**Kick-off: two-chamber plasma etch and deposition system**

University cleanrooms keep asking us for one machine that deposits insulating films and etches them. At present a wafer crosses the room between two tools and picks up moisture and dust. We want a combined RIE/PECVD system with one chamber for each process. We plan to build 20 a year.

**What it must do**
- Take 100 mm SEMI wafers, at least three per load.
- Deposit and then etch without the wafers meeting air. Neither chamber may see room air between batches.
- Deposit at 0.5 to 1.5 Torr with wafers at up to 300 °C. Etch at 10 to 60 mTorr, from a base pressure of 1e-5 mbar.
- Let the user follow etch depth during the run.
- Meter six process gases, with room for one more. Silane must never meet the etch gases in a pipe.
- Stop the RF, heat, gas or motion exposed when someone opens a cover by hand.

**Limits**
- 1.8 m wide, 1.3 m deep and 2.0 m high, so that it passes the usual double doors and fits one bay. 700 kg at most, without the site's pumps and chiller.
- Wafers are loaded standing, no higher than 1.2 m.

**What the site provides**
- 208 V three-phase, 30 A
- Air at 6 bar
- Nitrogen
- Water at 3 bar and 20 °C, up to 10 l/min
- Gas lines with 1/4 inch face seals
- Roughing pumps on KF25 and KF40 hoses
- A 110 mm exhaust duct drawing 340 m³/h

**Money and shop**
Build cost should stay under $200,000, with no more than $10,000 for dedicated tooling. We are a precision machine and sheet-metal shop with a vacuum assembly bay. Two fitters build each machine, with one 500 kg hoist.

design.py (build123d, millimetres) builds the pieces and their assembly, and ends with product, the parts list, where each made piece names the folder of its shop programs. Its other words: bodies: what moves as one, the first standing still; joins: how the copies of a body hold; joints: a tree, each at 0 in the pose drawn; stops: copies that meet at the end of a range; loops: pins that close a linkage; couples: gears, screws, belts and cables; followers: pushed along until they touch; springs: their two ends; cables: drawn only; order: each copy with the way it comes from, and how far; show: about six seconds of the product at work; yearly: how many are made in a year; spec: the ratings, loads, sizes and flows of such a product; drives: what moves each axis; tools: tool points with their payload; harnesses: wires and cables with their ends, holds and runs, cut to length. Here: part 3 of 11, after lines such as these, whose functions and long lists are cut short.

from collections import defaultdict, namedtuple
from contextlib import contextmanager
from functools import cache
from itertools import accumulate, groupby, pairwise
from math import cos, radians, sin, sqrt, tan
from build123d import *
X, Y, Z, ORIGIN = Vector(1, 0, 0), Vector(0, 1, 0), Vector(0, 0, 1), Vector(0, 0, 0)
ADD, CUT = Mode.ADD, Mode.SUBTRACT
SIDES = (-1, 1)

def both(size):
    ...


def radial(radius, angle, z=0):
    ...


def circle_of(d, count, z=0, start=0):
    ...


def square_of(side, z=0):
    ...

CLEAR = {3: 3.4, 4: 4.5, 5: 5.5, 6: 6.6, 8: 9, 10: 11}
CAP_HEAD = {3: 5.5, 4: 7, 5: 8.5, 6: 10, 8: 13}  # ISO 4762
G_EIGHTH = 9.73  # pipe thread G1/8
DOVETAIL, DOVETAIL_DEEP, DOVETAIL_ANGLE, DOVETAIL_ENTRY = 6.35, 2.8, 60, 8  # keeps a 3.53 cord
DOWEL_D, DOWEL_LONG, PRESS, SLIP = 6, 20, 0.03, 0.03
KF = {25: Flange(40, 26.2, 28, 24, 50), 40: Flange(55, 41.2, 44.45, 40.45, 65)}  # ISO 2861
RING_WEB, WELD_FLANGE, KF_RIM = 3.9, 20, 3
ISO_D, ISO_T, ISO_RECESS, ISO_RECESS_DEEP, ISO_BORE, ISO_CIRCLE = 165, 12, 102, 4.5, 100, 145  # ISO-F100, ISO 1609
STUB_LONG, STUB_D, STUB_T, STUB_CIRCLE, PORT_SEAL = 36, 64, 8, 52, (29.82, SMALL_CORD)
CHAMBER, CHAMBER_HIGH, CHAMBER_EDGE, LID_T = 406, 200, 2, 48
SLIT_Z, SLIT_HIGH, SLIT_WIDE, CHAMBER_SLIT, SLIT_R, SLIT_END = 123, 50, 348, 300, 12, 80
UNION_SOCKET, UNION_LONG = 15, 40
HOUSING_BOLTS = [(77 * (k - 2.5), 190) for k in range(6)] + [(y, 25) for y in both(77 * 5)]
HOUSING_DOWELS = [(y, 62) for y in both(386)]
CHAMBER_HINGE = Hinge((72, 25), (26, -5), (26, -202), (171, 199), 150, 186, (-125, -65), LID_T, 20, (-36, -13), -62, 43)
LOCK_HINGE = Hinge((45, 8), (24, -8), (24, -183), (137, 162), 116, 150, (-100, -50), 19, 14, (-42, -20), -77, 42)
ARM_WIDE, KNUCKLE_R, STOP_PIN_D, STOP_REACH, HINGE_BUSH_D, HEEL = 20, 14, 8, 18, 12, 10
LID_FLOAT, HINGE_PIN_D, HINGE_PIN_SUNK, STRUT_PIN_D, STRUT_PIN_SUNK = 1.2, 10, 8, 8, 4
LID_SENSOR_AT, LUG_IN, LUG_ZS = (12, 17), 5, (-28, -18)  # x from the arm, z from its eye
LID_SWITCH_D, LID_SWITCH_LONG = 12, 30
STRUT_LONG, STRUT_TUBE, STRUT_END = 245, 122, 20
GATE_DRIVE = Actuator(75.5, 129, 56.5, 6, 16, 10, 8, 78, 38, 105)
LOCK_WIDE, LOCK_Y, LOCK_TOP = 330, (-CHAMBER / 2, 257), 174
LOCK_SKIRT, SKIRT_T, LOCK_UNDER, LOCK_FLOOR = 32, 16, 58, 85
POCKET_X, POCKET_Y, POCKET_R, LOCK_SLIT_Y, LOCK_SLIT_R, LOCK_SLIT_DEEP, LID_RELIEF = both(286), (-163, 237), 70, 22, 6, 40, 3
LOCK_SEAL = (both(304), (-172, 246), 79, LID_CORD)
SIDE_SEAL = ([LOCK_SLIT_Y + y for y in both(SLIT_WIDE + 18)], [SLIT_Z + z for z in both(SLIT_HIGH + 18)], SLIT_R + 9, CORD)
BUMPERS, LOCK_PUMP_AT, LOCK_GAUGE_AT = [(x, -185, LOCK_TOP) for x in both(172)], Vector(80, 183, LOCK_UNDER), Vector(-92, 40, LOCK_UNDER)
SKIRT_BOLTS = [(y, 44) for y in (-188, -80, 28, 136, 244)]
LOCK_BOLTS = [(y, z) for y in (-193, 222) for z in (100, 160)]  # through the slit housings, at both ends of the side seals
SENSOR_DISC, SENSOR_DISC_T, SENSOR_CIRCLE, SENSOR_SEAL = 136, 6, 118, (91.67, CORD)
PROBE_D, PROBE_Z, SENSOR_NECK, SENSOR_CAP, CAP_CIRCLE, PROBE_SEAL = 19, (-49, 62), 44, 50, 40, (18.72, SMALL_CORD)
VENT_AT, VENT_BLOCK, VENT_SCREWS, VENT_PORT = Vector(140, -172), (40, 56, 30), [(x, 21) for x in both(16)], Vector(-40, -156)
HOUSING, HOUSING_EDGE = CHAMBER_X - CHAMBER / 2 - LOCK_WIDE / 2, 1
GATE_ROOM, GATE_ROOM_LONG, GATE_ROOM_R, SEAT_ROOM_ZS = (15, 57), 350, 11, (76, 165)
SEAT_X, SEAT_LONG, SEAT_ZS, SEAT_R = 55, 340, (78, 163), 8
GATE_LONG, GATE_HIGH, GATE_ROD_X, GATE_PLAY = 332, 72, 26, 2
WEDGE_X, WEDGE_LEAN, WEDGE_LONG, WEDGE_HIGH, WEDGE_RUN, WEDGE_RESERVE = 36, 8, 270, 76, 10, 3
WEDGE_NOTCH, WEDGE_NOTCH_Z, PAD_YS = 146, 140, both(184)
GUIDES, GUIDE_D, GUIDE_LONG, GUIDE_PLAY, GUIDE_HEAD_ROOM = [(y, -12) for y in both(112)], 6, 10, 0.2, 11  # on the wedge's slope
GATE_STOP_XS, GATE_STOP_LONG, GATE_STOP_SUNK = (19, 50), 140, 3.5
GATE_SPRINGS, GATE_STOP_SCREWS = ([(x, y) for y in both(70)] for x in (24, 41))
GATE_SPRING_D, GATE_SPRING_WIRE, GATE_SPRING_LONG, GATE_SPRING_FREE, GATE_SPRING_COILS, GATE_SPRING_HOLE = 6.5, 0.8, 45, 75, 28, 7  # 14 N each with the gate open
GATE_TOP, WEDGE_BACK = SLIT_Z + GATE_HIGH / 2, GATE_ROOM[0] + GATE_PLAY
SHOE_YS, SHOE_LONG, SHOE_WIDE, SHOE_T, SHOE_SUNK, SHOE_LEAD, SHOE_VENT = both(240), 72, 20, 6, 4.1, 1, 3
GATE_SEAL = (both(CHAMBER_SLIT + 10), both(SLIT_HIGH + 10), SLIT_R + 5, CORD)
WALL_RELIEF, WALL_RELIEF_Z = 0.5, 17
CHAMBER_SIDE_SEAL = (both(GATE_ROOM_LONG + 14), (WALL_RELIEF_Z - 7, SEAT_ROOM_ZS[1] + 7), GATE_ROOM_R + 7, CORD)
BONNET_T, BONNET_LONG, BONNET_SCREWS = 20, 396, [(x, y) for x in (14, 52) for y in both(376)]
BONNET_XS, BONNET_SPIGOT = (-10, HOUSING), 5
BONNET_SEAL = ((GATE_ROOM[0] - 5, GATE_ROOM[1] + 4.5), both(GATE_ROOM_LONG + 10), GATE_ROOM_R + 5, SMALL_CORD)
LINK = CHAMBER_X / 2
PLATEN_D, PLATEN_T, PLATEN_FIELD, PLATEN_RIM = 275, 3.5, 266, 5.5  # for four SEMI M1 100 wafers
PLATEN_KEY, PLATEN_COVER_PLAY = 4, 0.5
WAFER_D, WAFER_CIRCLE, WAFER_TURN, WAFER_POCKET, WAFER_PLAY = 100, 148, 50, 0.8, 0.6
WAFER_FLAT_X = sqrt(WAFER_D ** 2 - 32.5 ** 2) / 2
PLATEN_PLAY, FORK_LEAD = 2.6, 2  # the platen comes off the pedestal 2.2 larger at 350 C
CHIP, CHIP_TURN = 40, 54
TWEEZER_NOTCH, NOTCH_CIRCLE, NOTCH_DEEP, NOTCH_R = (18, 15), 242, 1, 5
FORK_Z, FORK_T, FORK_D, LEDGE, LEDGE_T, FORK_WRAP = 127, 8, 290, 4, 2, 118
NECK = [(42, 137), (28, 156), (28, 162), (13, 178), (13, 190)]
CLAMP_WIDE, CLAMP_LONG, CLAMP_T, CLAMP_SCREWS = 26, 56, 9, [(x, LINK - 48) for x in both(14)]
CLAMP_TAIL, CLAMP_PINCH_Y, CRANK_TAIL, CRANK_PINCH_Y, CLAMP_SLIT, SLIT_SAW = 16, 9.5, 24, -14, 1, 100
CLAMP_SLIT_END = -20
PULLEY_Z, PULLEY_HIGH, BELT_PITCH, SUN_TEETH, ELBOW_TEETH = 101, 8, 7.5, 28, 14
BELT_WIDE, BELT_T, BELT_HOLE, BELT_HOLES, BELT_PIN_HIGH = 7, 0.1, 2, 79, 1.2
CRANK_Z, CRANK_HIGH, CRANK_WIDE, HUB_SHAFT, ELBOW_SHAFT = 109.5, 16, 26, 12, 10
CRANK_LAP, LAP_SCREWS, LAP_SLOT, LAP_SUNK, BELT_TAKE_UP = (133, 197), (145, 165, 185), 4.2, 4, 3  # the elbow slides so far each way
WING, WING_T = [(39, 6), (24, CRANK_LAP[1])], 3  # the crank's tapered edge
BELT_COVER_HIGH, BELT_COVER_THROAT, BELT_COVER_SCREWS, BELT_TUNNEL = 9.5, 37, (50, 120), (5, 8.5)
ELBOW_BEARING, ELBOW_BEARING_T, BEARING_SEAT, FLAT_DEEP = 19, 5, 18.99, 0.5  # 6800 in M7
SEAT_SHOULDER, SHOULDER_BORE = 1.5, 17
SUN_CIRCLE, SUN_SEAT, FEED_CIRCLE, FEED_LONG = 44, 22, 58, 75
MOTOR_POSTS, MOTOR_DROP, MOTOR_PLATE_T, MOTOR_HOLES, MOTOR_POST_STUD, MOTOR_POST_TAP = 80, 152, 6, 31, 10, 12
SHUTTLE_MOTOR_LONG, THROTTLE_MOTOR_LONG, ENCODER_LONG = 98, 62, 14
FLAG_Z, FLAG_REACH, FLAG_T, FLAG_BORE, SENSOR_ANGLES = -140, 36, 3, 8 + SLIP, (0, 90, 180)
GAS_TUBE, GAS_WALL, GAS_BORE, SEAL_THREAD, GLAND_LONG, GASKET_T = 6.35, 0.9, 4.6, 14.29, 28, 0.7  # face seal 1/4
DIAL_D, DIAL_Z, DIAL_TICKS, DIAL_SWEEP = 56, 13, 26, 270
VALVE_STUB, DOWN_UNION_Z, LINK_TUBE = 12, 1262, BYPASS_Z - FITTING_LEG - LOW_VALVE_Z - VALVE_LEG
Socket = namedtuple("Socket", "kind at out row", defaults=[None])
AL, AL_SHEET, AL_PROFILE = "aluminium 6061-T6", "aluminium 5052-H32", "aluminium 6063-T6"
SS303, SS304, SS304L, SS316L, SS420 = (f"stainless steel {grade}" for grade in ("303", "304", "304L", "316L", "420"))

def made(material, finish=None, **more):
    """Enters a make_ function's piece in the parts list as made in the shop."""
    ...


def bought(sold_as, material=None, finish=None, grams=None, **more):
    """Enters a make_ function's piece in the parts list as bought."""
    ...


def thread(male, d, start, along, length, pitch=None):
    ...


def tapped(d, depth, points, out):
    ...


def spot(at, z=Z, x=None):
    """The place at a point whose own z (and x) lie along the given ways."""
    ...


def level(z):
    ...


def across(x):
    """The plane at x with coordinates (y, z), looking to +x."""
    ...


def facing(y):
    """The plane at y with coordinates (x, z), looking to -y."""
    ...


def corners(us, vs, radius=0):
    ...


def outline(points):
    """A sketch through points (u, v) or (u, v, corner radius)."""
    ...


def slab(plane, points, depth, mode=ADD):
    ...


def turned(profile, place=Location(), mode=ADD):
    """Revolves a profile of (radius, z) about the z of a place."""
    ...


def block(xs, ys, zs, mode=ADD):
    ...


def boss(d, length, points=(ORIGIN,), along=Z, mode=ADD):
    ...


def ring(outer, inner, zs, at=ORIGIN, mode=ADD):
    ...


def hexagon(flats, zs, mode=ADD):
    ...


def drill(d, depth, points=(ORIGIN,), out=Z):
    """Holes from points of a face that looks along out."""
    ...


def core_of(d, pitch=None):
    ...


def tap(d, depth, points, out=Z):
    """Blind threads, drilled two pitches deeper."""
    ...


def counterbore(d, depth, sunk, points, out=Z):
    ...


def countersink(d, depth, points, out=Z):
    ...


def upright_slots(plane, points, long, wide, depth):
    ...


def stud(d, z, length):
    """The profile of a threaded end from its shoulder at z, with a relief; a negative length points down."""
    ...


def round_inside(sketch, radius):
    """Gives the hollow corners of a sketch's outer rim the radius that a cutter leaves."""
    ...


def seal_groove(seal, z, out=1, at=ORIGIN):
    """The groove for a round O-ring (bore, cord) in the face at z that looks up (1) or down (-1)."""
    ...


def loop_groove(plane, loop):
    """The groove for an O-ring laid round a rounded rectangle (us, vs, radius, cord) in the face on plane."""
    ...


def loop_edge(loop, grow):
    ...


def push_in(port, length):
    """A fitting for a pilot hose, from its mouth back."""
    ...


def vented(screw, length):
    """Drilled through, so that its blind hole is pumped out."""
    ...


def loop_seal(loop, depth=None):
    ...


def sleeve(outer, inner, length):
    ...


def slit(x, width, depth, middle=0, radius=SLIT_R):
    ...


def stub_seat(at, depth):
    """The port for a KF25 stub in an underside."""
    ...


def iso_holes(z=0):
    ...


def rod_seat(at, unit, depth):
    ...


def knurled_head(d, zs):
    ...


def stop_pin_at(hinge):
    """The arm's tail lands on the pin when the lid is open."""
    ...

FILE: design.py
def lid_sensor_at(hinge, z, side=1):
    """Under the arm's heel, which leaves it in the first degrees of opening."""
    return Vector(side * (hinge.arm_x + LID_SENSOR_AT[0]), LID_SENSOR_AT[1], hinge.eye[1] + z)


def lug_thread(hinge, side):
    return [thread(False, 8, lid_sensor_at(hinge, LUG_ZS[0], side), Z, LUG_ZS[1] - LUG_ZS[0], pitch=1)]


def hinge_bracket(hinge, side):
    (y, z), (foot_y, foot_z), (inner, outer) = hinge.axis, hinge.anchor, hinge.bracket_x
    foot = [(0, foot_z - 12), (foot_y + 12, foot_z - 12, 4), (foot_y + 12, foot_z + 12, 4)]
    with BuildPart() as bracket:
        slab(across(inner), foot + [(20, foot_z + 28, 8), (20, hinge.bolts[1] + 12, 8), (y + 14, z - 36, 6), (y + 14, z + 14, 12), (y - 22, z + 14, 6), (y - 36, -2, 6), (0, -2)], outer - inner)
        slab(across(hinge.arm_x), foot + [(0, foot_z + 12)], inner - hinge.arm_x)
        slab(across(hinge.arm_x + LUG_IN), corners((0, LID_SENSOR_AT[1] + 9), [hinge.eye[1] + dz for dz in LUG_ZS]), inner - hinge.arm_x - LUG_IN)
        drill(8, -LUG_ZS[0], [lid_sensor_at(hinge, 0)])  # M8 x 1
        drill(CLEAR[8], 20, [(hinge.bolt_x, 20, bolt) for bolt in hinge.bolts], Y)
        drill(core_of(8), outer - inner, [(inner, y, z)], -X)
        for at, d, sunk, screw, deep in (((inner, y, z), HINGE_PIN_D, HINGE_PIN_SUNK, 8, 15), ((hinge.arm_x, foot_y, foot_z), STRUT_PIN_D, STRUT_PIN_SUNK, 6, 12)):
            tap(screw, sunk + deep, [at], -X)
            drill(d, sunk, [at], -X)
        drill(STOP_PIN_D - PRESS, 16, [stop_pin_at(hinge) + X * inner], -X)
        if side < 0:
            mirror(about=Plane.YZ, mode=Mode.REPLACE)
    return bracket.part


def hinge_arm(hinge, screw):
    """Its bush rides in a slot: the vented lid lies level on its O-ring, and the vacuum draws it down onto the metal."""
    (y, z), (eye_y, eye_z), top = hinge.axis, hinge.eye, hinge.lid_t + hinge.arm_t
    with BuildPart() as arm:
        slab(across(-ARM_WIDE / 2), [(hinge.nose, hinge.lid_t), (8, hinge.lid_t, 7), (8, eye_z - HEEL, 4), (eye_y + 8, eye_z - HEEL, 4), (y - 4, z - KNUCKLE_R, 6), (y + STOP_REACH + 5, z - KNUCKLE_R, 2),
                                     (y + STOP_REACH + 5, z + 8, 6), (y, top, 10), (hinge.screws[0] - 12, top, 10), (hinge.nose, hinge.lid_t + 4)], ARM_WIDE)
        with BuildSketch(across(0)):
            with Locations((y, z - LID_FLOAT / 2)):
                SlotCenterToCenter(LID_FLOAT, HINGE_BUSH_D + 2 * SLIP, rotation=90)
        extrude(amount=ARM_WIDE / 2, both=True, mode=CUT)
        drill(6, ARM_WIDE, [(ARM_WIDE / 2, eye_y, eye_z)], X)
        for s in SIDES:
            drill(STRUT_PIN_D, STRUT_PIN_SUNK, [(s * ARM_WIDE / 2, eye_y, eye_z)], X * s)
        counterbore(screw, hinge.arm_t, screw, [(0, at, top) for at in hinge.screws])
    return arm.part


@made(AL, threads=lug_thread(CHAMBER_HINGE, -1))
def make_left_chamber_bracket():
    return hinge_bracket(CHAMBER_HINGE, -1)


@made(AL, threads=lug_thread(CHAMBER_HINGE, 1))
def make_right_chamber_bracket():
    return hinge_bracket(CHAMBER_HINGE, 1)


@made(AL, threads=lug_thread(LOCK_HINGE, -1))
def make_left_lock_bracket():
    return hinge_bracket(LOCK_HINGE, -1)


@made(AL, threads=lug_thread(LOCK_HINGE, 1))
def make_right_lock_bracket():
    return hinge_bracket(LOCK_HINGE, 1)


@made(AL)
def make_chamber_hinge_arm():
    return hinge_arm(CHAMBER_HINGE, 8)


@made(AL)
def make_lock_hinge_arm():
    return hinge_arm(LOCK_HINGE, 6)


@bought("flanged solid bronze bush 10 x 12 x 17", "bronze", "bronze", 5)
def make_hinge_bush():
    with BuildPart() as bush:
        turned([(5.025, 0), (9, 0), (9, 1), (HINGE_BUSH_D / 2, 1), (HINGE_BUSH_D / 2, 17), (5.025, 17)])
    return bush.part


def shoulder_screw(d, length, m, stud):
    with BuildPart() as screw:
        turned([(0, -stud), (m / 2, -stud), (m / 2, 0), (d / 2, 0), (d / 2, length), (0.8 * d, length), (0.8 * d, length + 0.7 * d), (0, length + 0.7 * d)])
        hexagon(d / 2, (length + 0.3 * d, length + 0.7 * d), CUT)
    return screw.part


@bought("shoulder screw 10 x 30, M8, hardened", SS420, "stainless", 33, threads=[thread(True, 8, ORIGIN, -Z, 13)])
def make_hinge_pin():
    return shoulder_screw(HINGE_PIN_D, 30, 8, 13)


@bought("shoulder screw 8 x 16, M6", SS304, "stainless", 14, threads=[thread(True, 6, ORIGIN, -Z, 10)])
def make_strut_pin():
    return shoulder_screw(STRUT_PIN_D, 16, 6, 10)


@bought("hardened dowel pin 8 x 32", SS420, "stainless")
def make_stop_pin():
    with BuildPart() as pin:
        boss(STOP_PIN_D, 32)
    return pin.part


def strut_end(d, length, bore=0):
    """One half of a gas spring: its eye on x at the origin, its length along -z."""
    with BuildPart() as half:
        boss(16, 10, [X * -5], X)
        boss(8, STRUT_END, along=-Z)
        boss(d, length, [Z * -STRUT_END], -Z)
        drill(8.1, 10, [X * 5], X)
        if bore:
            drill(bore, length - 4, [Z * (-STRUT_END - length)], -Z)
    return half.part


GAS_SPRING, STRUT_ROD = "gas spring with eyes 8/18, stroke 80, length 245, {} N", STRUT_LONG - STRUT_TUBE - 2 * STRUT_END + 25


@bought(GAS_SPRING.format(580), "steel", "black paint", 85)
def make_etch_strut_tube():
    return strut_end(18, STRUT_TUBE, 8.1)


@bought(GAS_SPRING.format(580), "steel", "chrome", 60)
def make_etch_strut_rod():
    return strut_end(8, STRUT_ROD)


@bought(GAS_SPRING.format(780), "steel", "black paint", 85)
def make_deposition_strut_tube():
    return strut_end(18, STRUT_TUBE, 8.1)


@bought(GAS_SPRING.format(780), "steel", "chrome", 60)
def make_deposition_strut_rod():
    return strut_end(8, STRUT_ROD)


@bought(GAS_SPRING.format(350), "steel", "black paint", 85)
def make_lock_strut_tube():
    """The pair gives 18.6 N m against the shut lid's 24.7, and 22.0 against 17.9 at the stop."""
    return strut_end(18, STRUT_TUBE, 8.1)


@bought(GAS_SPRING.format(350), "steel", "chrome", 60)
def make_lock_strut_rod():
    return strut_end(8, STRUT_ROD)

# ======== Load lock
@made(AL, threads=tapped(6, 12, square_of(MOTOR_POSTS, LOCK_UNDER), -Z))
def make_lock_body():
    half = LOCK_WIDE / 2
    with BuildPart() as body:
        block(both(LOCK_WIDE), LOCK_Y, (LOCK_SKIRT, LOCK_TOP))
        block(both(LOCK_WIDE - 2 * SKIRT_T), LOCK_Y, (LOCK_SKIRT, LOCK_UNDER), CUT)
        slab(level(LOCK_FLOOR), corners(POCKET_X, POCKET_Y, POCKET_R), LOCK_TOP - LOCK_FLOOR, CUT)
        loop_groove(level(LOCK_TOP), LOCK_SEAL)
        for s in SIDES:
            slit(min(s * half, s * (half - LOCK_SLIT_DEEP)), SLIT_WIDE, LOCK_SLIT_DEEP, LOCK_SLIT_Y, LOCK_SLIT_R)  # slit 300
            drill(CLEAR[6], SKIRT_T, [(s * half, y, z) for y, z in SKIRT_BOLTS], X * s)
            tap(6, 13, [(s * half, y, z) for y, z in LOCK_BOLTS], X * s)
        drill(9.5, 7, BUMPERS)
        tap(8, 17, [(s * LOCK_HINGE.bolt_x, LOCK_Y[1], LOCK_TOP + z) for s in SIDES for z in LOCK_HINGE.bolts], Y)
        drill(SUN_SEAT, LOCK_FLOOR - LOCK_UNDER, [Z * LOCK_FLOOR])
        tap(4, 8, circle_of(SUN_CIRCLE, 3, LOCK_FLOOR))
        tap(5, 12, circle_of(FEED_CIRCLE, 4, LOCK_UNDER), -Z)
        tap(6, 12, square_of(MOTOR_POSTS, LOCK_UNDER), -Z)
        for at in (LOCK_PUMP_AT, LOCK_GAUGE_AT):
            stub_seat(at, LOCK_FLOOR - LOCK_UNDER)
    return body.part


@made(AL)
def make_lock_lid():
    hinge = LOCK_HINGE
    top = Z * hinge.lid_t
    with BuildPart() as lid:
        slab(level(0), corners(both(LOCK_WIDE - 4), LOCK_Y, 12), hinge.lid_t)
        slab(level(0), corners(both(230), (POCKET_Y[0] + 28, POCKET_Y[1] - 28), POCKET_R), LID_RELIEF, CUT)
        drill(PROBE_D + 1, hinge.lid_t, [top])
        tap(4, 9, circle_of(SENSOR_CIRCLE, 4, hinge.lid_t, 45))
        tap(6, 10, [(s * (hinge.arm_x + ARM_WIDE / 2), LOCK_Y[1] + y, hinge.lid_t) for s in SIDES for y in hinge.screws])
        tap(4, 12, [VENT_AT + at + top for at in VENT_SCREWS])
        drill(4, hinge.lid_t, [VENT_PORT + top])
        tap(G_EIGHTH, 9, [VENT_PORT + top])
    return lid.part


@bought("O-ring FKM 412 x 5.33", "rubber FKM", "black rubber", 54)
def make_lock_seal():
    return loop_seal(LOCK_SEAL)


@bought("O-ring FKM 260 x 3.53", "rubber FKM", "black rubber", 15)
def make_lock_side_seal():
    return loop_seal(SIDE_SEAL)


@bought("O-ring FKM 320 x 3.53", "rubber FKM", "black rubber", 18)
def make_chamber_side_seal():
    return loop_seal(CHAMBER_SIDE_SEAL)


@bought("O-ring FFKM 222 x 3.53, 70 Shore A", "rubber FFKM", "black rubber", 14)
def make_gate_seal():
    return loop_seal(GATE_SEAL, DOVETAIL_DEEP)


@bought("O-ring FKM 250 x 2.62", "rubber FKM", "black rubber", 8)
def make_bonnet_seal():
    return loop_seal(BONNET_SEAL)


@bought("push-in rubber bumper 9.5 x 9", "rubber PU", "grey rubber", 1)
def make_lid_bumper():
    with BuildPart() as bumper:
        turned([(0, -7), (4.8, -7), (4.8, LID_FLOAT, 1), (0, LID_FLOAT)])
    return bumper.part


@made(AL)
def make_sensor_port():
    with BuildPart() as port:
        turned([(PROBE_D / 2 + 0.1, 0), (SENSOR_DISC / 2, 0), (SENSOR_DISC / 2, SENSOR_DISC_T, 1), (SENSOR_CAP / 2, SENSOR_DISC_T), (SENSOR_CAP / 2, 16), (15, 16), (15, SENSOR_NECK),
                (PROBE_D / 2 + 2, SENSOR_NECK), (PROBE_D / 2 + 2, SENSOR_NECK - 3.4), (PROBE_D / 2 + 0.1, SENSOR_NECK - 3.4)])
        seal_groove(SENSOR_SEAL, 0, -1)
        countersink(4, SENSOR_DISC_T, circle_of(SENSOR_CIRCLE, 4, SENSOR_DISC_T, 45))
        tap(4, 8, circle_of(CAP_CIRCLE, 4, 16, 20))
    return port.part


@bought("fibre-optic wafer sensor, vacuum probe 19 with flange", SS304, "stainless", 190)
def make_wafer_sensor():
    low, high = PROBE_Z
    with BuildPart() as probe:
        turned([(0, low + 2), (3, low + 2), (3, low), (PROBE_D / 2, low, 1.5), (PROBE_D / 2, SENSOR_NECK), (SENSOR_CAP / 2, SENSOR_NECK), (SENSOR_CAP / 2, SENSOR_NECK + 6),
                (PROBE_D / 2, SENSOR_NECK + 6), (PROBE_D / 2, high), (4, high + 6), (4, high + 22), (0, high + 22)])
        drill(CLEAR[4], 6, circle_of(CAP_CIRCLE, 4, SENSOR_NECK + 6, 20))
    return probe.part


VENT_LINE_Z, VENT_ELBOW, NEEDLE_AT, SWITCH_AT = 14, 12, Vector(-6, -8, VENT_BLOCK[2]), Vector(14, 0, 20)
VENT_OUTLET, CONNECTOR_SEAT = Vector(-VENT_BLOCK[0] / 2, VENT_PORT.Y - VENT_AT.Y, VENT_LINE_Z), 12
VENT_UNION_X = VENT_AT.X + VENT_OUTLET.X - CONNECTOR_SEAT - LINK_TUBE
VENT_GAUGE_AT, VENT_GAUGE_D, VENT_GAUGE_DEEP, VENT_DIAL_D = Vector(3, -VENT_BLOCK[1] / 2, 7), 38, 28, 33
RELIEF_AT = Vector(VENT_BLOCK[0] / 2, -20, 17)
VENT_INLET, VENT_PILOT = Socket("fitting", Vector(0, VENT_BLOCK[1] / 2 + 14, VENT_LINE_Z), Y), Socket("fitting", Vector(14.5, -22.5, VENT_BLOCK[2] + 10), Z)
NEEDLE_VALVE, VENT_GAUGE = "nitrogen needle valve G1/8 with gauge port", "miniature pressure gauge 38, 0 to 1 bar, back entry G1/8"
ATMOSPHERE_SWITCH, PORT_THREAD = "atmosphere pressure switch G1/8, 24 V", thread(True, G_EIGHTH, ORIGIN, -Z, 7)
VENT_PORTS = [(NEEDLE_AT, Z), (VENT_OUTLET, -X), (VENT_GAUGE_AT, -Y), (RELIEF_AT, X)]


@bought("nitrogen vent valve G1/8, air to open, base-mounted", "aluminium", "black anodised", 190, threads=[thread(False, G_EIGHTH, at, -out, 8) for at, out in VENT_PORTS])
def make_vent_valve():
    wide, deep, high = VENT_BLOCK
    with BuildPart() as vent:
        slab(level(0), corners(both(wide), both(deep), 2), high)
        boss(12, 14, [VENT_INLET.at], -Y)
        drill(CLEAR[4], high, VENT_SCREWS, -Z)
        push_in(VENT_PILOT, 10)
        for at, out in VENT_PORTS:
            drill(G_EIGHTH, 8, [at], out)
    return vent.part


@bought("compression connector G1/8 for 1/4 tube", SS316L, "stainless", 28, threads=[PORT_THREAD])
def make_vent_connector():
    with BuildPart() as connector:
        boss(G_EIGHTH, 20, [Z * -7])
        hexagon(16, (0, 6))
        hexagon(14, (9, CONNECTOR_SEAT + 10))
        drill(GAS_TUBE, 10, [Z * (CONNECTOR_SEAT + 10)])
        drill(GAS_BORE, CONNECTOR_SEAT + 7, [Z * CONNECTOR_SEAT])
    return connector.part


@bought("angle relief valve G1/8, 0.7 bar", SS316L, "stainless", 45, threads=[PORT_THREAD])
def make_relief_valve():
    """It screws in along z, and blows off along its barrel."""
    barrel = spot(Z * 16, (cos(radians(22)), 0, sin(radians(22))))
    with BuildPart() as valve:
        boss(G_EIGHTH, 20, [Z * -7])
        hexagon(13, (0, 6))
        slab(level(9), corners(both(13), both(13), 2), 14)
        turned([(0, 0), (4.5, 0), (4.5, 18), (6, 18), (6, 38, 1), (4, 38), (4, 30), (0, 30)], barrel)
    return valve.part


@bought(VENT_GAUGE, SS304, "#d4d6d2 paint", 50, threads=[PORT_THREAD])
def make_vent_gauge():
    face = VENT_GAUGE_DEEP - 4
    with BuildPart() as gauge:
        boss(G_EIGHTH, 7, along=-Z)
        hexagon(11, (0, 6))
        turned([(0, 6), (VENT_GAUGE_D / 2 - 1, 6, 2), (VENT_GAUGE_D / 2 - 1, face - 2), (VENT_GAUGE_D / 2, face - 2), (VENT_GAUGE_D / 2, VENT_GAUGE_DEEP, 1.5),
                (VENT_DIAL_D / 2, VENT_GAUGE_DEEP), (VENT_DIAL_D / 2, face), (1, face), (1, face + 3.5), (0, face + 3.5)])
        with BuildSketch(level(face)):
            with PolarLocations(VENT_DIAL_D / 2 - 3, 11, 90 - DIAL_SWEEP / 2, DIAL_SWEEP, endpoint=True):
                Rectangle(3.5, 0.8)
        extrude(amount=-0.4, mode=CUT)
    return gauge.part


@bought(VENT_GAUGE, "aluminium", "black paint", 0.2)
def make_vent_gauge_pointer():
    with BuildPart() as pointer:
        boss(5, 3, [Z * (VENT_GAUGE_DEEP - 3.5)])
        slab(level(VENT_GAUGE_DEEP - 2.2).rotated((0, 0, 40)), [(-1.3, -6), (1.3, -6), (0.4, 13), (-0.4, 13)], 0.6)
        drill(2, 4, [Z * VENT_GAUGE_DEEP])
    return pointer.part


@bought(NEEDLE_VALVE, SS303, "stainless", 90, threads=[PORT_THREAD])
def make_needle_valve():
    """The cartridge, with its foot nut and packing nut."""
    with BuildPart() as valve:
        boss(G_EIGHTH, 7, along=-Z)
        hexagon(24, (0, 6))
        boss(10, 72)
        hexagon(17, (50, 58))
    return valve.part


@bought(NEEDLE_VALVE, "aluminium", "black anodised", 60, threads=tapped(G_EIGHTH, 8, [SWITCH_AT], X))
def make_needle_valve_body():
    with BuildPart() as body:
        turned([(5, 6), (SWITCH_AT.X, 6, 1), (SWITCH_AT.X, 50, 3), (5, 50)])
        drill(G_EIGHTH, 8, [SWITCH_AT], X)
    return body.part


@bought(NEEDLE_VALVE, "aluminium", "aluminium", 30)
def make_needle_knob():
    with BuildPart() as knob:
        knurled_head(32, (62, 74))
        turned([(0, 74), (13, 74), (13, 77), (15, 77), (15, 80, 1.5), (0, 80)])
        drill(10 + 2 * SLIP, 10, [Z * 62], -Z)
    return knob.part


@bought(ATMOSPHERE_SWITCH, "aluminium", "#8e9896 paint", 120, threads=[thread(True, G_EIGHTH, ORIGIN, -X, 7)])
def make_atmosphere_switch():
    with BuildPart() as switch:
        boss(G_EIGHTH, 20, [X * -7], X)
        slab(across(5), [tuple(at)[:2] for at in circle_of(16, 6, 0, 30)], 8)
        slab(level(-19), corners((13, 71), (-16, 24), 4), 38)
        turned([(0, 19), (7, 19), (7, 25), (5, 25), (5, 38, 2), (0, 38)], Pos(53, 4))  # the cap of its setting screw
    return switch.part


@bought(ATMOSPHERE_SWITCH, "PBT-GF30", "black plastic", 20)
def make_atmosphere_switch_base():
    with BuildPart() as base:
        slab(level(-23), corners((13, 73), (-18, 26), 4), 4)
        slab(level(-30), corners((24, 48), (0, 22), 2), 7)
    return base.part


@bought("compression elbow G1/8 for 1/4 tube", SS316L, "stainless", 40, threads=[thread(True, G_EIGHTH, ORIGIN, -Z, 7)])
def make_vent_elbow():
    with BuildPart() as elbow:
        boss(G_EIGHTH, 7, along=-Z)
        slab(level(0), corners(both(14), both(14), 2), VENT_LINE_Z + 8)
        boss(13, VENT_ELBOW + 10, [Z * VENT_LINE_Z], X)
        drill(GAS_TUBE, 10, [(VENT_ELBOW + 10, 0, VENT_LINE_Z)], X)
        drill(GAS_BORE, VENT_ELBOW, [(VENT_ELBOW, 0, VENT_LINE_Z)], X)
        drill(4, VENT_LINE_Z + 8, [Z * -7], -Z)
    return elbow.part


@made(SS316L)
def make_vent_tube():
    return gas_tube(VENT_UNION_X + 2 * UNION_SOCKET - UNION_LONG - VENT_PORT.X - VENT_ELBOW)


# ======== Shuttle
def pitch_radius(teeth):
    return teeth * BELT_PITCH / radians(360)


def pulley_thread(teeth, bore, screw):
    return tapped(screw, pitch_radius(teeth) - bore / 2, [(0, -pitch_radius(teeth), PULLEY_HIGH / 2)], -Y)


def pulley(teeth, bore, screw):
    """A row of bullet-nosed pins stands round its middle; a set screw is sunk between two of them."""
    r, pin = pitch_radius(teeth) - BELT_T / 2, BELT_HOLE / 2 - 0.03
    ring(2 * r, bore, (0, PULLEY_HIGH))
    for out in circle_of(2, teeth, 0, 180 / teeth - 90):
        turned([(0, -1), (pin, -1), (pin, 0.3), (pin / 2, BELT_PIN_HIGH), (0, BELT_PIN_HIGH)], spot(out * r + Z * PULLEY_HIGH / 2, out))
    drill(screw, r, [(0, -r, PULLEY_HIGH / 2)], -Y)


PULLEY = "timing pulley for steel belt, pitch 7.5, {} hardened pins, bore {}, no hub"
BELT_LEAN = (pitch_radius(SUN_TEETH) - pitch_radius(ELBOW_TEETH)) / LINK


@bought(PULLEY.format(SUN_TEETH, SUN_SEAT), "aluminium", "aluminium", 68, threads=pulley_thread(SUN_TEETH, SUN_SEAT, 4))
def make_fixed_pulley():
    with BuildPart() as wheel:
        pulley(SUN_TEETH, SUN_SEAT, 4)
    return wheel.part


@bought(PULLEY.format(ELBOW_TEETH, ELBOW_SHAFT), "aluminium", "aluminium", 18, threads=pulley_thread(ELBOW_TEETH, ELBOW_SHAFT, 4))
def make_elbow_pulley():
    with BuildPart() as wheel:
        pulley(ELBOW_TEETH, ELBOW_SHAFT, 4)
        ring(12.5, ELBOW_SHAFT, (PULLEY_HIGH, CRANK_Z + SEAT_SHOULDER - PULLEY_Z))
    return wheel.part


def belt_line(grow):
    """Round both pulleys, so far outside the pitch line, from the far side of the elbow."""
    big, small = (pitch_radius(teeth) + grow for teeth in (SUN_TEETH, ELBOW_TEETH))
    (a, b), (c, d) = [[(s * r * sqrt(1 - BELT_LEAN ** 2), y + r * BELT_LEAN) for s in SIDES] for r, y in ((big, 0), (small, LINK))]
    with BuildLine(mode=Mode.PRIVATE) as line:
        RadiusArc((0, LINK + small), c, -small)
        Line(c, a)
        ThreePointArc(a, (0, -big), b)
        Line(b, d)
        RadiusArc(d, (0, LINK + small), -small)
    return line.wire()


@bought("perforated steel timing belt 7 x 0.1, endless, pitch 7.5, 79 holes, high-yield 301", "stainless spring steel 301", "stainless", 3, flexible=True)
def make_shuttle_belt():
    """70 N in each span: one goes slack at 11 N sideways on the fork, and the other yields at 45 N."""
    line = belt_line(0)
    with BuildPart() as belt:
        for grow, mode in ((BELT_T / 2, ADD), (-BELT_T / 2, CUT)):
            extrude(level((PULLEY_HIGH - BELT_WIDE) / 2) * Face(belt_line(grow)), BELT_WIDE, dir=Z, mode=mode)
        with Locations(*[spot(line @ (k / BELT_HOLES) + Z * PULLEY_HIGH / 2, (line % (k / BELT_HOLES)).cross(Z)) for k in range(BELT_HOLES)]):
            Cylinder(BELT_HOLE / 2, 1, mode=CUT)
    return belt.part


@made(AL)
def make_pulley_post():
    seat, r = PULLEY_Z - LOCK_FLOOR, SUN_SEAT / 2
    with BuildPart() as pillar:
        turned([(7, -3), (r - 0.02, -3), (r - 0.02, 0), (28, 0), (28, 6), (15, 6), (15, seat), (r - 0.02, seat), (r - 0.02, seat + PULLEY_HIGH - 0.5), (7, seat + PULLEY_HIGH - 0.5)])
        drill(CLEAR[4], 6, circle_of(SUN_CIRCLE, 3), -Z)
        block(both(SUN_SEAT), (-SUN_SEAT, FLAT_DEEP - r), (seat + 1, seat + PULLEY_HIGH), CUT)
    return pillar.part


def wing_plan():
    return [(x, y, 1) for x, y in WING] + [(-x, y, 1) for x, y in WING[::-1]]


@made(AL)
def make_crank():
    """Its wings roof the belt."""
    half = CRANK_WIDE / 2
    with BuildPart() as crank:
        spine = [(-half, -CRANK_TAIL, 3), (half, -CRANK_TAIL, 3)]
        slab(level(0), [*spine, (half, WING[0][1], 6), *wing_plan(), (-half, WING[0][1], 6)], WING_T)
        slab(level(0), [*spine, (half, CRANK_LAP[1]), (-half, CRANK_LAP[1])], CRANK_HIGH)
        counterbore(4, CRANK_HIGH, LAP_SUNK, [(0, y, CRANK_HIGH) for y in BELT_COVER_SCREWS])
        block(both(CRANK_WIDE), (CRANK_LAP[0] - BELT_TAKE_UP, CRANK_LAP[1]), (CRANK_HIGH / 2, CRANK_HIGH), CUT)
        drill(4, CRANK_HIGH / 2, [Y * y for y in LAP_SCREWS], -Z)
        drill(HUB_SHAFT, CRANK_HIGH, out=-Z)
        block(both(CLAMP_SLIT), (-CRANK_TAIL, 0), (0, CRANK_HIGH), CUT)
        drill(5, half, [(-half, CRANK_PINCH_Y, CRANK_HIGH / 2)], -X)
        counterbore(5, half, 5, [(half, CRANK_PINCH_Y, CRANK_HIGH / 2)], X)
    return crank.part


def span_edge(side, off, ys):
    """Points of a line that runs so far outside one of the belt's spans."""
    return [(side * ((pitch_radius(SUN_TEETH) + off - y * BELT_LEAN) / sqrt(1 - BELT_LEAN ** 2)), y) for y in ys]


def belt_tunnel(side):
    return span_edge(side, BELT_TUNNEL[0] / 2, (0, LINK)) + span_edge(side, -BELT_TUNNEL[0] / 2, (LINK, 0))


@made(AL)
def make_belt_cover():
    """Under the crank. Both spans run in its tunnels, out of sight of the hot platen, and keep the crank's temperature."""
    throat = [span_edge(s, BELT_TUNNEL[0] / 2, (0, BELT_COVER_THROAT)) for s in SIDES]
    with BuildPart() as cover:
        slab(level(-BELT_COVER_HIGH), wing_plan(), BELT_COVER_HIGH)
        slab(level(-BELT_COVER_HIGH), [throat[0][0], throat[1][0], (*throat[1][1], 7), (*throat[0][1], 7)], BELT_COVER_HIGH, CUT)
        for s in SIDES:
            slab(level(-BELT_TUNNEL[1]), belt_tunnel(s), BELT_TUNNEL[1], CUT)
        drill(4, BELT_COVER_HIGH, [Y * y for y in BELT_COVER_SCREWS])
        drill(CLEAR[4], BELT_COVER_HIGH, [Y * y for y in LAP_SCREWS])  # vents
    return cover.part


@made(AL)
def make_crank_head():
    """It carries the elbow. Its slots let it in to take the belt, and out to tension it."""
    with BuildPart() as head:
        slab(level(0), corners(both(CRANK_WIDE), (CRANK_LAP[0], LINK)), CRANK_HIGH)
        boss(CRANK_WIDE, CRANK_HIGH, [Y * LINK])
        block(both(CRANK_WIDE), (CRANK_LAP[0], CRANK_LAP[1] + BELT_TAKE_UP), (0, CRANK_HIGH / 2), CUT)
        for wide, deep in ((LAP_SLOT, CRANK_HIGH), (CAP_HEAD[4] + 1, LAP_SUNK)):
            upright_slots(level(CRANK_HIGH), [(0, y) for y in LAP_SCREWS], wide + 2 * BELT_TAKE_UP, wide, -deep)
        drill(SHOULDER_BORE, CRANK_HIGH, [Y * LINK], -Z)
        drill(BEARING_SEAT, CRANK_HIGH - SEAT_SHOULDER, [(0, LINK, CRANK_HIGH)])
    return head.part


@bought("BEARING 6800")
def make_elbow_outer_ring():  # stainless, shielded, with PFPE vacuum grease
    return sleeve(ELBOW_BEARING, 13, ELBOW_BEARING_T)


@bought("BEARING 6800")
def make_elbow_inner_ring():
    return sleeve(12.9, ELBOW_SHAFT, ELBOW_BEARING_T)


@made(SS303)
def make_bearing_spacer():
    """Between the elbow's outer rings."""
    return sleeve(ELBOW_BEARING - 0.1, SHOULDER_BORE - 1, CRANK_HIGH - SEAT_SHOULDER - 2 * ELBOW_BEARING_T)


@made(SS303)
def make_elbow_shaft():
    """In k5 for both bearings, with a flat for the pulley's set screw."""
    long, r = FORK_Z + FORK_T + CLAMP_T - PULLEY_Z, ELBOW_SHAFT / 2
    with BuildPart() as shaft:
        turned([(0, 0), (r + 0.005, 0), (r + 0.005, long), (0, long)])
        block(both(ELBOW_SHAFT), (-ELBOW_SHAFT, FLAT_DEEP - r), (1, PULLEY_HIGH - 1), CUT)
    return shaft.part


SAW_AT = Vector(0, CLAMP_SLIT_END + SLIT_SAW / 2, (FORK_T + CLAMP_T) / 2)


@made(AL)
def make_fork_clamp():
    """About the elbow, z from the fork's underside."""
    half, top, under = CLAMP_WIDE / 2, FORK_T + CLAMP_T, CRANK_Z + CRANK_HIGH - FORK_Z
    with BuildPart() as clamp:
        slab(level(0), corners(both(CLAMP_WIDE), (-CLAMP_LONG, CLAMP_TAIL), 2), top)
        block(both(CLAMP_WIDE), (-CLAMP_LONG, NECK[-1][1] - LINK), (0, FORK_T), CUT)
        boss(12.5, -under, along=-Z)
        drill(ELBOW_SHAFT, top - under, [Z * top])
        drill(SLIT_SAW, CLAMP_SLIT, [SAW_AT + X * CLAMP_SLIT / 2], X)
        drill(4, half, [(-half, CLAMP_PINCH_Y, top / 2)], -X)
        counterbore(4, half, 5, [(half, CLAMP_PINCH_Y, top / 2)], X)
        counterbore(4, CLAMP_T, 4, [(x, y - LINK, top) for x, y in CLAMP_SCREWS])
    return clamp.part


@made(AL)
def make_fork():
    tip, wall = radial(FORK_D, 90 - FORK_WRAP), (PLATEN_D + PLATEN_PLAY) / 2
    with BuildPart() as fork:
        with BuildSketch() as plan:
            Circle(FORK_D / 2)
            Polygon(*NECK, *[(-x, y) for x, y in NECK[::-1]], align=None)
            round_inside(plan, 6)
        extrude(amount=FORK_T)
        drill(PLATEN_D - 2 * LEDGE, FORK_T, out=-Z)
        turned([(0, LEDGE_T), (wall, LEDGE_T), (wall, FORK_T - FORK_LEAD), (wall + FORK_LEAD, FORK_T), (0, FORK_T)], mode=CUT)
        slab(level(0), [(0, 0), (-tip.X, tip.Y), (-tip.X, -FORK_D), (tip.X, -FORK_D), (tip.X, tip.Y)], FORK_T, CUT)
        block(both(FORK_D), (-FORK_D, radial(wall, 90 - FORK_WRAP).Y), (0, FORK_T), CUT)  # the tips pass the raised lift pins
        drill(4, FORK_T, CLAMP_SCREWS, -Z)
    return fork.part


def tweezer_notches():
    with BuildSketch() as notches:
        with PolarLocations(NOTCH_CIRCLE / 2, 4, WAFER_TURN):
            RectangleRounded(*TWEEZER_NOTCH, NOTCH_R)
    return notches.sketch


@made(AL)
def make_platen():
    """A tray with a raised rim; a gap in the rim keys the cover."""
    with BuildPart() as platen:
        turned([(0, 0), (PLATEN_D / 2, 0, 0.5), (PLATEN_D / 2, PLATEN_RIM, 1), (0, PLATEN_RIM)])
        drill(PLATEN_FIELD, PLATEN_RIM - PLATEN_T, [Z * PLATEN_RIM])
        block(both(PLATEN_KEY), (0, PLATEN_D), (PLATEN_T, PLATEN_RIM), CUT)
        extrude(level(PLATEN_T) * tweezer_notches(), -NOTCH_DEEP, mode=CUT)
    return platen.part


@made(AL_SHEET, "#3c3b3a anodised")
def make_platen_cover():
    """It places the wafers, and takes the plasma's wear in the tray's stead."""
    with BuildSketch() as pocket:  # wafer pocket 100
        Circle((WAFER_D + WAFER_PLAY) / 2)
        split(bisect_by=across(WAFER_FLAT_X + WAFER_PLAY / 2), keep=Keep.BOTTOM)
    with BuildPart() as cover:
        with BuildSketch():
            Circle((PLATEN_FIELD - PLATEN_COVER_PLAY) / 2)
            Rectangle(PLATEN_KEY - PLATEN_COVER_PLAY, PLATEN_D / 2 - 1.5, align=(Align.CENTER, Align.MIN))
            with PolarLocations(WAFER_CIRCLE / 2, 4, WAFER_TURN):
                add(pocket.sketch, mode=CUT)
            add(tweezer_notches(), mode=CUT)
        extrude(amount=WAFER_POCKET)
    return cover.part


@bought("silicon witness chip 40 x 40 x 0.525", "crystal silicon", "chrome", 2, prop=True)
def make_witness_chip():
    """It lies between the wafer pockets, under the endpoint detector's beam."""
    with BuildPart() as chip:
        block(both(CHIP), both(CHIP), (0, 0.525))
    return chip.part


FEEDTHROUGH = "ferrofluid rotary vacuum feedthrough, flange 70, shaft 12"


@bought(FEEDTHROUGH, SS304, "stainless", 850)
def make_feedthrough_housing():
    with BuildPart() as housing:
        turned([(6.05, 3), (SUN_SEAT / 2 - 0.02, 3), (SUN_SEAT / 2 - 0.02, 0), (35, 0), (35, -10), (22, -10), (22, -FEED_LONG), (6.05, -FEED_LONG)])
        seal_groove(PORT_SEAL, 0)
        drill(CLEAR[5], 10, circle_of(FEED_CIRCLE, 4))
    return housing.part


@bought(FEEDTHROUGH, SS420, "stainless", 150)
def make_feedthrough_shaft():
    with BuildPart() as shaft:
        boss(HUB_SHAFT, CRANK_Z + CRANK_HIGH - LOCK_UNDER + FEED_LONG + 25, [Z * (-FEED_LONG - 25)])
        boss(13.6, 1, [Z * 3.05, Z * (-FEED_LONG - 1.05)])
    return shaft.part


@bought("bellows coupling 10 N m, 40 x 44, bores 12 and 8, clamp hubs", "aluminium", "aluminium", 75)
def make_shuttle_coupling():
    with BuildPart() as coupling:
        turned([(4, 0), (20, 0), (20, 14), *((r, 14 + 2 * k) for k, r in enumerate([15, 19] * 4 + [15])), (20, 30), (20, 44), (6, 44), (6, 14), (4, 14)])
    return coupling.part


@made(SS303, threads=[thread(True, 6, ORIGIN, Z, 10)])
def make_motor_post():
    with BuildPart() as pillar:
        hexagon(12, (-MOTOR_DROP, 0))
        turned([(0, 0), *stud(6, 0, MOTOR_POST_STUD)])
        tap(6, MOTOR_POST_TAP, [Z * -MOTOR_DROP], -Z)
    return pillar.part


@made(AL, threads=[thread(False, 8, radial(FLAG_REACH, angle), -Z, MOTOR_PLATE_T, pitch=1) for angle in SENSOR_ANGLES])
def make_motor_plate():
    with BuildPart() as plate:
        slab(level(-MOTOR_PLATE_T), corners(both(MOTOR_POSTS + 20), both(MOTOR_POSTS + 20), 8), MOTOR_PLATE_T)
        drill(22.1, MOTOR_PLATE_T)  # NEMA 17
        drill(CLEAR[3], MOTOR_PLATE_T, square_of(MOTOR_HOLES))
        drill(CLEAR[6], MOTOR_PLATE_T, square_of(MOTOR_POSTS))
        drill(8, MOTOR_PLATE_T, [radial(FLAG_REACH, angle) for angle in SENSOR_ANGLES])  # M8 x 1
    return plate.part


def stepper_case(length, shaft):
    """NEMA 17, about its front face."""
    with BuildPart() as case:
        slab(level(-length), corners(both(42.3), both(42.3), 5), length)
        boss(22, 2)
        drill(shaft + 0.1, 12, [Z * 2])
        drill(3, 5, square_of(MOTOR_HOLES))
    return case.part


SHUTTLE_MOTOR = "stepper motor NEMA 17, 24 V 2 A, with planetary gearbox 20:1"


@bought(SHUTTLE_MOTOR, "steel", "black paint", 680, threads=tapped(3, 5, square_of(MOTOR_HOLES), Z))
def make_shuttle_motor():
    return stepper_case(SHUTTLE_MOTOR_LONG, 8)


@bought(SHUTTLE_MOTOR, "steel", "steel", 20)
def make_shuttle_motor_shaft():
    with BuildPart() as shaft:
        boss(8, 52, [Z * -10])
        block(both(8), (-4, FLAT_DEEP - 4), (16, 28), CUT)
    return shaft.part


@made("mild steel S235", "zinc steel")
def make_sensor_flag():
    with BuildPart() as flag:
        with BuildSketch() as plan:
            Circle(11)
            RectangleRounded(10, FLAG_REACH + 6, 2, align=(Align.CENTER, Align.MIN))
            round_inside(plan, 6)
        extrude(amount=FLAG_T)
        boss(22, 10)
        drill(FLAG_BORE, 10, out=-Z)
        drill(4, 8, [(0, -11, 6)], -Y)
    return flag.part


@bought("inductive sensor M8 flush, range 3 on steel and aluminium, 24 V", "brass", "chrome", 15, threads=[thread(True, 8, ORIGIN, -Z, 32, pitch=1)])
def make_position_sensor():
    with BuildPart() as sensor:
        turned([(0, 0), (4, 0), (4, -32), (3.3, -32), (3.3, -42), (0, -42)])
    return sensor.part


@bought("ISO4035 M8x1")
def make_sensor_nut():
    with BuildPart() as nut:
        hexagon(13, (0, 4))
        drill(8, 4, out=-Z)
    return nut.part


@bought("plunger interlock switch, neck M8 x 1, two contacts 24 V 3 A", SS303, "stainless", 30, threads=[thread(True, 8, ORIGIN, Z, 12, pitch=1)])
def make_lid_switch():
    """About its shoulder under the bracket's lug."""
    top = -LUG_ZS[0] - HEEL
    with BuildPart() as switch:
        turned([(0, -LID_SWITCH_LONG), (LID_SWITCH_D / 2, -LID_SWITCH_LONG), (LID_SWITCH_D / 2, 0), (4, 0), (4, 12), (2, 12), (2, top, 1.5), (0, top)])
        hexagon(LID_SWITCH_D + 1, (-5, 0))
    return switch.part


# ======== Slit valves
# The cylinder lifts the wedge, and the gate rides on it, 1.4 off its seat, until its stop meets the housing's ceiling. In the last 10 mm the
# wedge alone goes on, and presses the gate square onto the seat. The seal takes 1.7 kN; with dry shoes that needs 1.25 of the cylinder's 1.85 kN.
# The wedge locks itself, and holds 1 bar from either side without air.
SEAT = Plane((SEAT_X, 0, SLIT_Z), x_dir=Y, z_dir=X)
SLOPE = Plane((WEDGE_X, 0, SLIT_Z), x_dir=Y, z_dir=X.rotate(Axis.Y, -WEDGE_LEAN))
GATE_BACK = SLOPE.offset(SHOE_T - SHOE_SUNK)
GUIDE_FLOOR = GATE_BACK.offset(GUIDE_PLAY - GUIDE_LONG)


def on_slope(plane, z):
    return plane.origin.X - (z - plane.origin.Z) * tan(radians(WEDGE_LEAN)), z

def slit_housing(side):
    """The gate comes in from below, the chamber's seat from the side. The chamber's seal runs round the foot of the thin wall, where the
    bonnet's spigot props it: the wall has vacuum on both faces."""
    near = GATE_ROOM[0]
    with BuildPart() as housing:
        slab(level(0), corners((0, HOUSING), LOCK_Y, HOUSING_EDGE), CHAMBER_HIGH)
        slab(across(near), corners(both(GATE_ROOM_LONG), SEAT_ROOM_ZS, GATE_ROOM_R), HOUSING - near, CUT)
        slab(level(0), corners(GATE_ROOM, both(GATE_ROOM_LONG), GATE_ROOM_R), SLIT_Z, CUT)
        slit(0, SLIT_WIDE, near + 1, LOCK_SLIT_Y, LOCK_SLIT_R)  # slit 300
        loop_groove(Plane(ORIGIN, x_dir=Y, z_dir=-X), (SIDE_SEAL[0], [-z for z in SIDE_SEAL[1][::-1]], *SIDE_SEAL[2:]))
        loop_groove(across(HOUSING), CHAMBER_SIDE_SEAL)
        slab(across(HOUSING - WALL_RELIEF), corners(both(GATE_ROOM_LONG), (WALL_RELIEF_Z, SEAT_ROOM_ZS[1]), GATE_ROOM_R), WALL_RELIEF, CUT)
        counterbore(6, HOUSING, 7, [(HOUSING, y, z) for y, z in LOCK_BOLTS], X)
        counterbore(6, HOUSING, 7, [(0, y, z) for y, z in HOUSING_BOLTS], -X)
        tap(6, 10.5, [(0, y, z) for y, z in SKIRT_BOLTS], -X)
        drill(DOWEL_D + SLIP, DOWEL_LONG / 2 + 2, [(HOUSING, y, z) for y, z in HOUSING_DOWELS], X)
        tap(6, 12, BONNET_SCREWS, -Z)
        if side < 0:
            mirror(about=Plane.XZ, mode=Mode.REPLACE)
    return housing.part


@made(AL)
def make_left_slit_housing():
    return slit_housing(-1)


@made(AL)
def make_right_slit_housing():
    return slit_housing(1)


GROOVE_ENTRY, DOVETAIL_MOUTH = SEAT.from_local_coords((GATE_SEAL[0][1], 0)), DOVETAIL - 2 * DOVETAIL_DEEP / tan(radians(DOVETAIL_ANGLE))


def dovetail_groove():
    """It keeps the seal in the open gate."""
    with BuildPart(mode=Mode.PRIVATE) as groove:
        for side, mode in ((1, ADD), (-1, CUT)):
            loft([SEAT.offset(-deep) * outline(loop_edge(GATE_SEAL, side * wide / 2)) for deep, wide in ((0, DOVETAIL_MOUTH), (DOVETAIL_DEEP, DOVETAIL))], ruled=True, mode=mode)
    return groove.part


@made(AL, threads=tapped(5, 8, [GATE_BACK.from_local_coords(at) for at in GUIDES], -SLOPE.z_dir))
def make_gate():
    low = GATE_TOP - GATE_HIGH
    with BuildPart() as gate:
        slab(facing(GATE_LONG / 2), [on_slope(GATE_BACK, low), (SEAT_X, low), (SEAT_X, GATE_TOP), on_slope(GATE_BACK, GATE_TOP)], GATE_LONG)
        add(dovetail_groove(), mode=CUT)
        drill(DOVETAIL_ENTRY, DOVETAIL_DEEP, [GROOVE_ENTRY], X)
        tap(5, 8, [GATE_BACK.from_local_coords(at) for at in GUIDES], -SLOPE.z_dir)
        tap(3, 8.5, [(*at, GATE_TOP) for at in GATE_STOP_SCREWS])
    return gate.part


@made(AL)
def make_gate_wedge():
    low, high = (SLIT_Z + z for z in both(WEDGE_HIGH))
    run, guides = WEDGE_RUN + WEDGE_RESERVE, [(u, v + (WEDGE_RUN - WEDGE_RESERVE - GUIDE_PLAY) / 2) for u, v in GUIDES]
    with BuildPart() as wedge:
        slab(facing(WEDGE_LONG / 2), [(WEDGE_BACK, low), on_slope(SLOPE, low), on_slope(SLOPE, high), (WEDGE_BACK, high)], WEDGE_LONG)
        slab(across(0), corners(both(WEDGE_NOTCH), (WEDGE_NOTCH_Z, CHAMBER_HIGH), 9), HOUSING, CUT)
        upright_slots(across(WEDGE_BACK), [(y, SLIT_Z) for y in SHOE_YS], SHOE_LONG, SHOE_WIDE, SHOE_SUNK)
        upright_slots(SLOPE, [(y, 0) for y in PAD_YS], SHOE_LONG, SHOE_WIDE, -SHOE_SUNK)
        for plane, wide in ((SLOPE, GUIDE_D + GUIDE_PLAY), (GUIDE_FLOOR, GUIDE_HEAD_ROOM)):
            upright_slots(plane, guides, run + wide, wide, -WEDGE_X)
        drill(CLEAR[6], WEDGE_NOTCH_Z - low, [(GATE_ROD_X, 0, WEDGE_NOTCH_Z)])
        drill(GATE_SPRING_HOLE, WEDGE_NOTCH_Z - GATE_TOP + GATE_SPRING_LONG, [(*at, WEDGE_NOTCH_Z) for at in GATE_SPRINGS])
    return wedge.part


@made("PEEK", "#c8b89a plastic")
def make_gate_stop():
    """The springs lift the gate by it, and it slides on the housing's ceiling while the gate closes."""
    thick = SEAT_ROOM_ZS[1] - GATE_TOP
    with BuildPart() as bar:
        slab(level(0), corners(GATE_STOP_XS, both(GATE_STOP_LONG), 3), thick)
        counterbore(3, thick, GATE_STOP_SUNK, [(*at, thick) for at in GATE_STOP_SCREWS])
    return bar.part


@made(SS304)
def make_gate_spring():
    return sleeve(GATE_SPRING_D, GATE_SPRING_D - 2 * GATE_SPRING_WIRE, GATE_SPRING_LONG)


@bought("vented shoulder screw 6 x 10, M5, for vacuum", SS304, "stainless", 5, threads=[thread(True, 5, ORIGIN, -Z, 7)])
def make_gate_guide():
    return vented(shoulder_screw(GUIDE_D, GUIDE_LONG, 5, 7), 2 * GUIDE_LONG)


@made("PEEK", "#c8b89a plastic")
def make_gate_shoe():
    """Two on the wedge's back bridge the lock's slit, and put its thrust into the housing's wall; two on its slope carry the gate."""
    with BuildPart() as shoe:
        with BuildSketch():
            SlotOverall(SHOE_LONG + 2 * PRESS, SHOE_WIDE + 2 * PRESS)
        extrude(amount=SHOE_T)
        chamfer(shoe.edges().group_by(Axis.Z)[-1], SHOE_LEAD)
        drill(SHOE_VENT, SHOE_T, out=-Z)
    return shoe.part


@made(SS304L, threads=tapped(GATE_DRIVE.screw, 10, [at + X * GATE_ROD_X for at in square_of(GATE_DRIVE.holes, -BONNET_T)], -Z))
def make_bonnet():
    """Bolted at its ends only: it is of steel, so that its seal stays squeezed under the cylinder's thrust. Its spigot holds the housing's walls apart."""
    with BuildPart() as bonnet:
        slab(level(-BONNET_T), corners(BONNET_XS, both(BONNET_LONG), 4), BONNET_T)
        slab(level(0), corners((GATE_ROOM[0] + SLIP, GATE_ROOM[1] - SLIP), both(GATE_ROOM_LONG - 2), GATE_ROOM_R), BONNET_SPIGOT)
        loop_groove(level(0), BONNET_SEAL)
        rod_seat(Vector(GATE_ROD_X, 0, -BONNET_T), GATE_DRIVE, BONNET_T + BONNET_SPIGOT)
        drill(CLEAR[6], BONNET_T, BONNET_SCREWS)
    return bonnet.part


# ======== Vacuum fittings, valves and gauges
def kf_end(size, place, length):
    """A KF flange with its face at a place, looking along z, and its tube behind it."""
    kf = KF[size]
    back = KF_RIM + (kf.outer - kf.tube) / 2 * tan(radians(15))
    turned([(kf.recess / 2, 0), (kf.outer / 2, 0), (kf.outer / 2, -KF_RIM), (kf.tube / 2, -back), (kf.tube / 2, -length), (kf.bore / 2, -length), (kf.bore / 2, -2.5), (kf.recess / 2, -2.5)], place)


def iso_end(z, out):
    """An ISO-F100 flange with its face at z, looking up (1) or down (-1)."""
    turned([(ISO_RECESS / 2, z), (ISO_D / 2, z), (ISO_D / 2, z - out * ISO_T), (ISO_BORE / 2, z - out * ISO_T), (ISO_BORE / 2, z - out * ISO_RECESS_DEEP), (ISO_RECESS / 2, z - out * ISO_RECESS_DEEP)])
    drill(CLEAR[8], ISO_T, iso_holes(z), Z * out)


@made(SS304L)
def make_port_stub():
    with BuildPart() as stub:
        ring(STUB_D, KF[25].bore, (-STUB_T, 0))
        kf_end(25, spot(Z * -STUB_LONG, -Z), STUB_LONG)
        seal_groove(PORT_SEAL, 0)
        drill(CLEAR[5], STUB_T, circle_of(STUB_CIRCLE, 3))
    return stub.part


def centring_ring(lip, bore, outer):
    with BuildPart() as centring:
        ring(lip, bore, both(8))
        turned(corners((lip / 2 - 0.2, outer / 2), both(RING_WEB)))
    return centring.part


@bought("centering ring KF25, stainless with FKM O-ring", SS304, "black rubber", 11)
def make_kf25_ring():
    return centring_ring(26, 24, 39.2)


@bought("centering ring KF40, stainless with FKM O-ring", SS304, "black rubber", 17)
def make_kf40_ring():
    return centring_ring(41, 39, 53.2)


@bought("centering ring ISO100, stainless with FKM O-ring", SS304, "black rubber", 75)
def make_iso100_ring():
    return centring_ring(101.9, 99, 120)
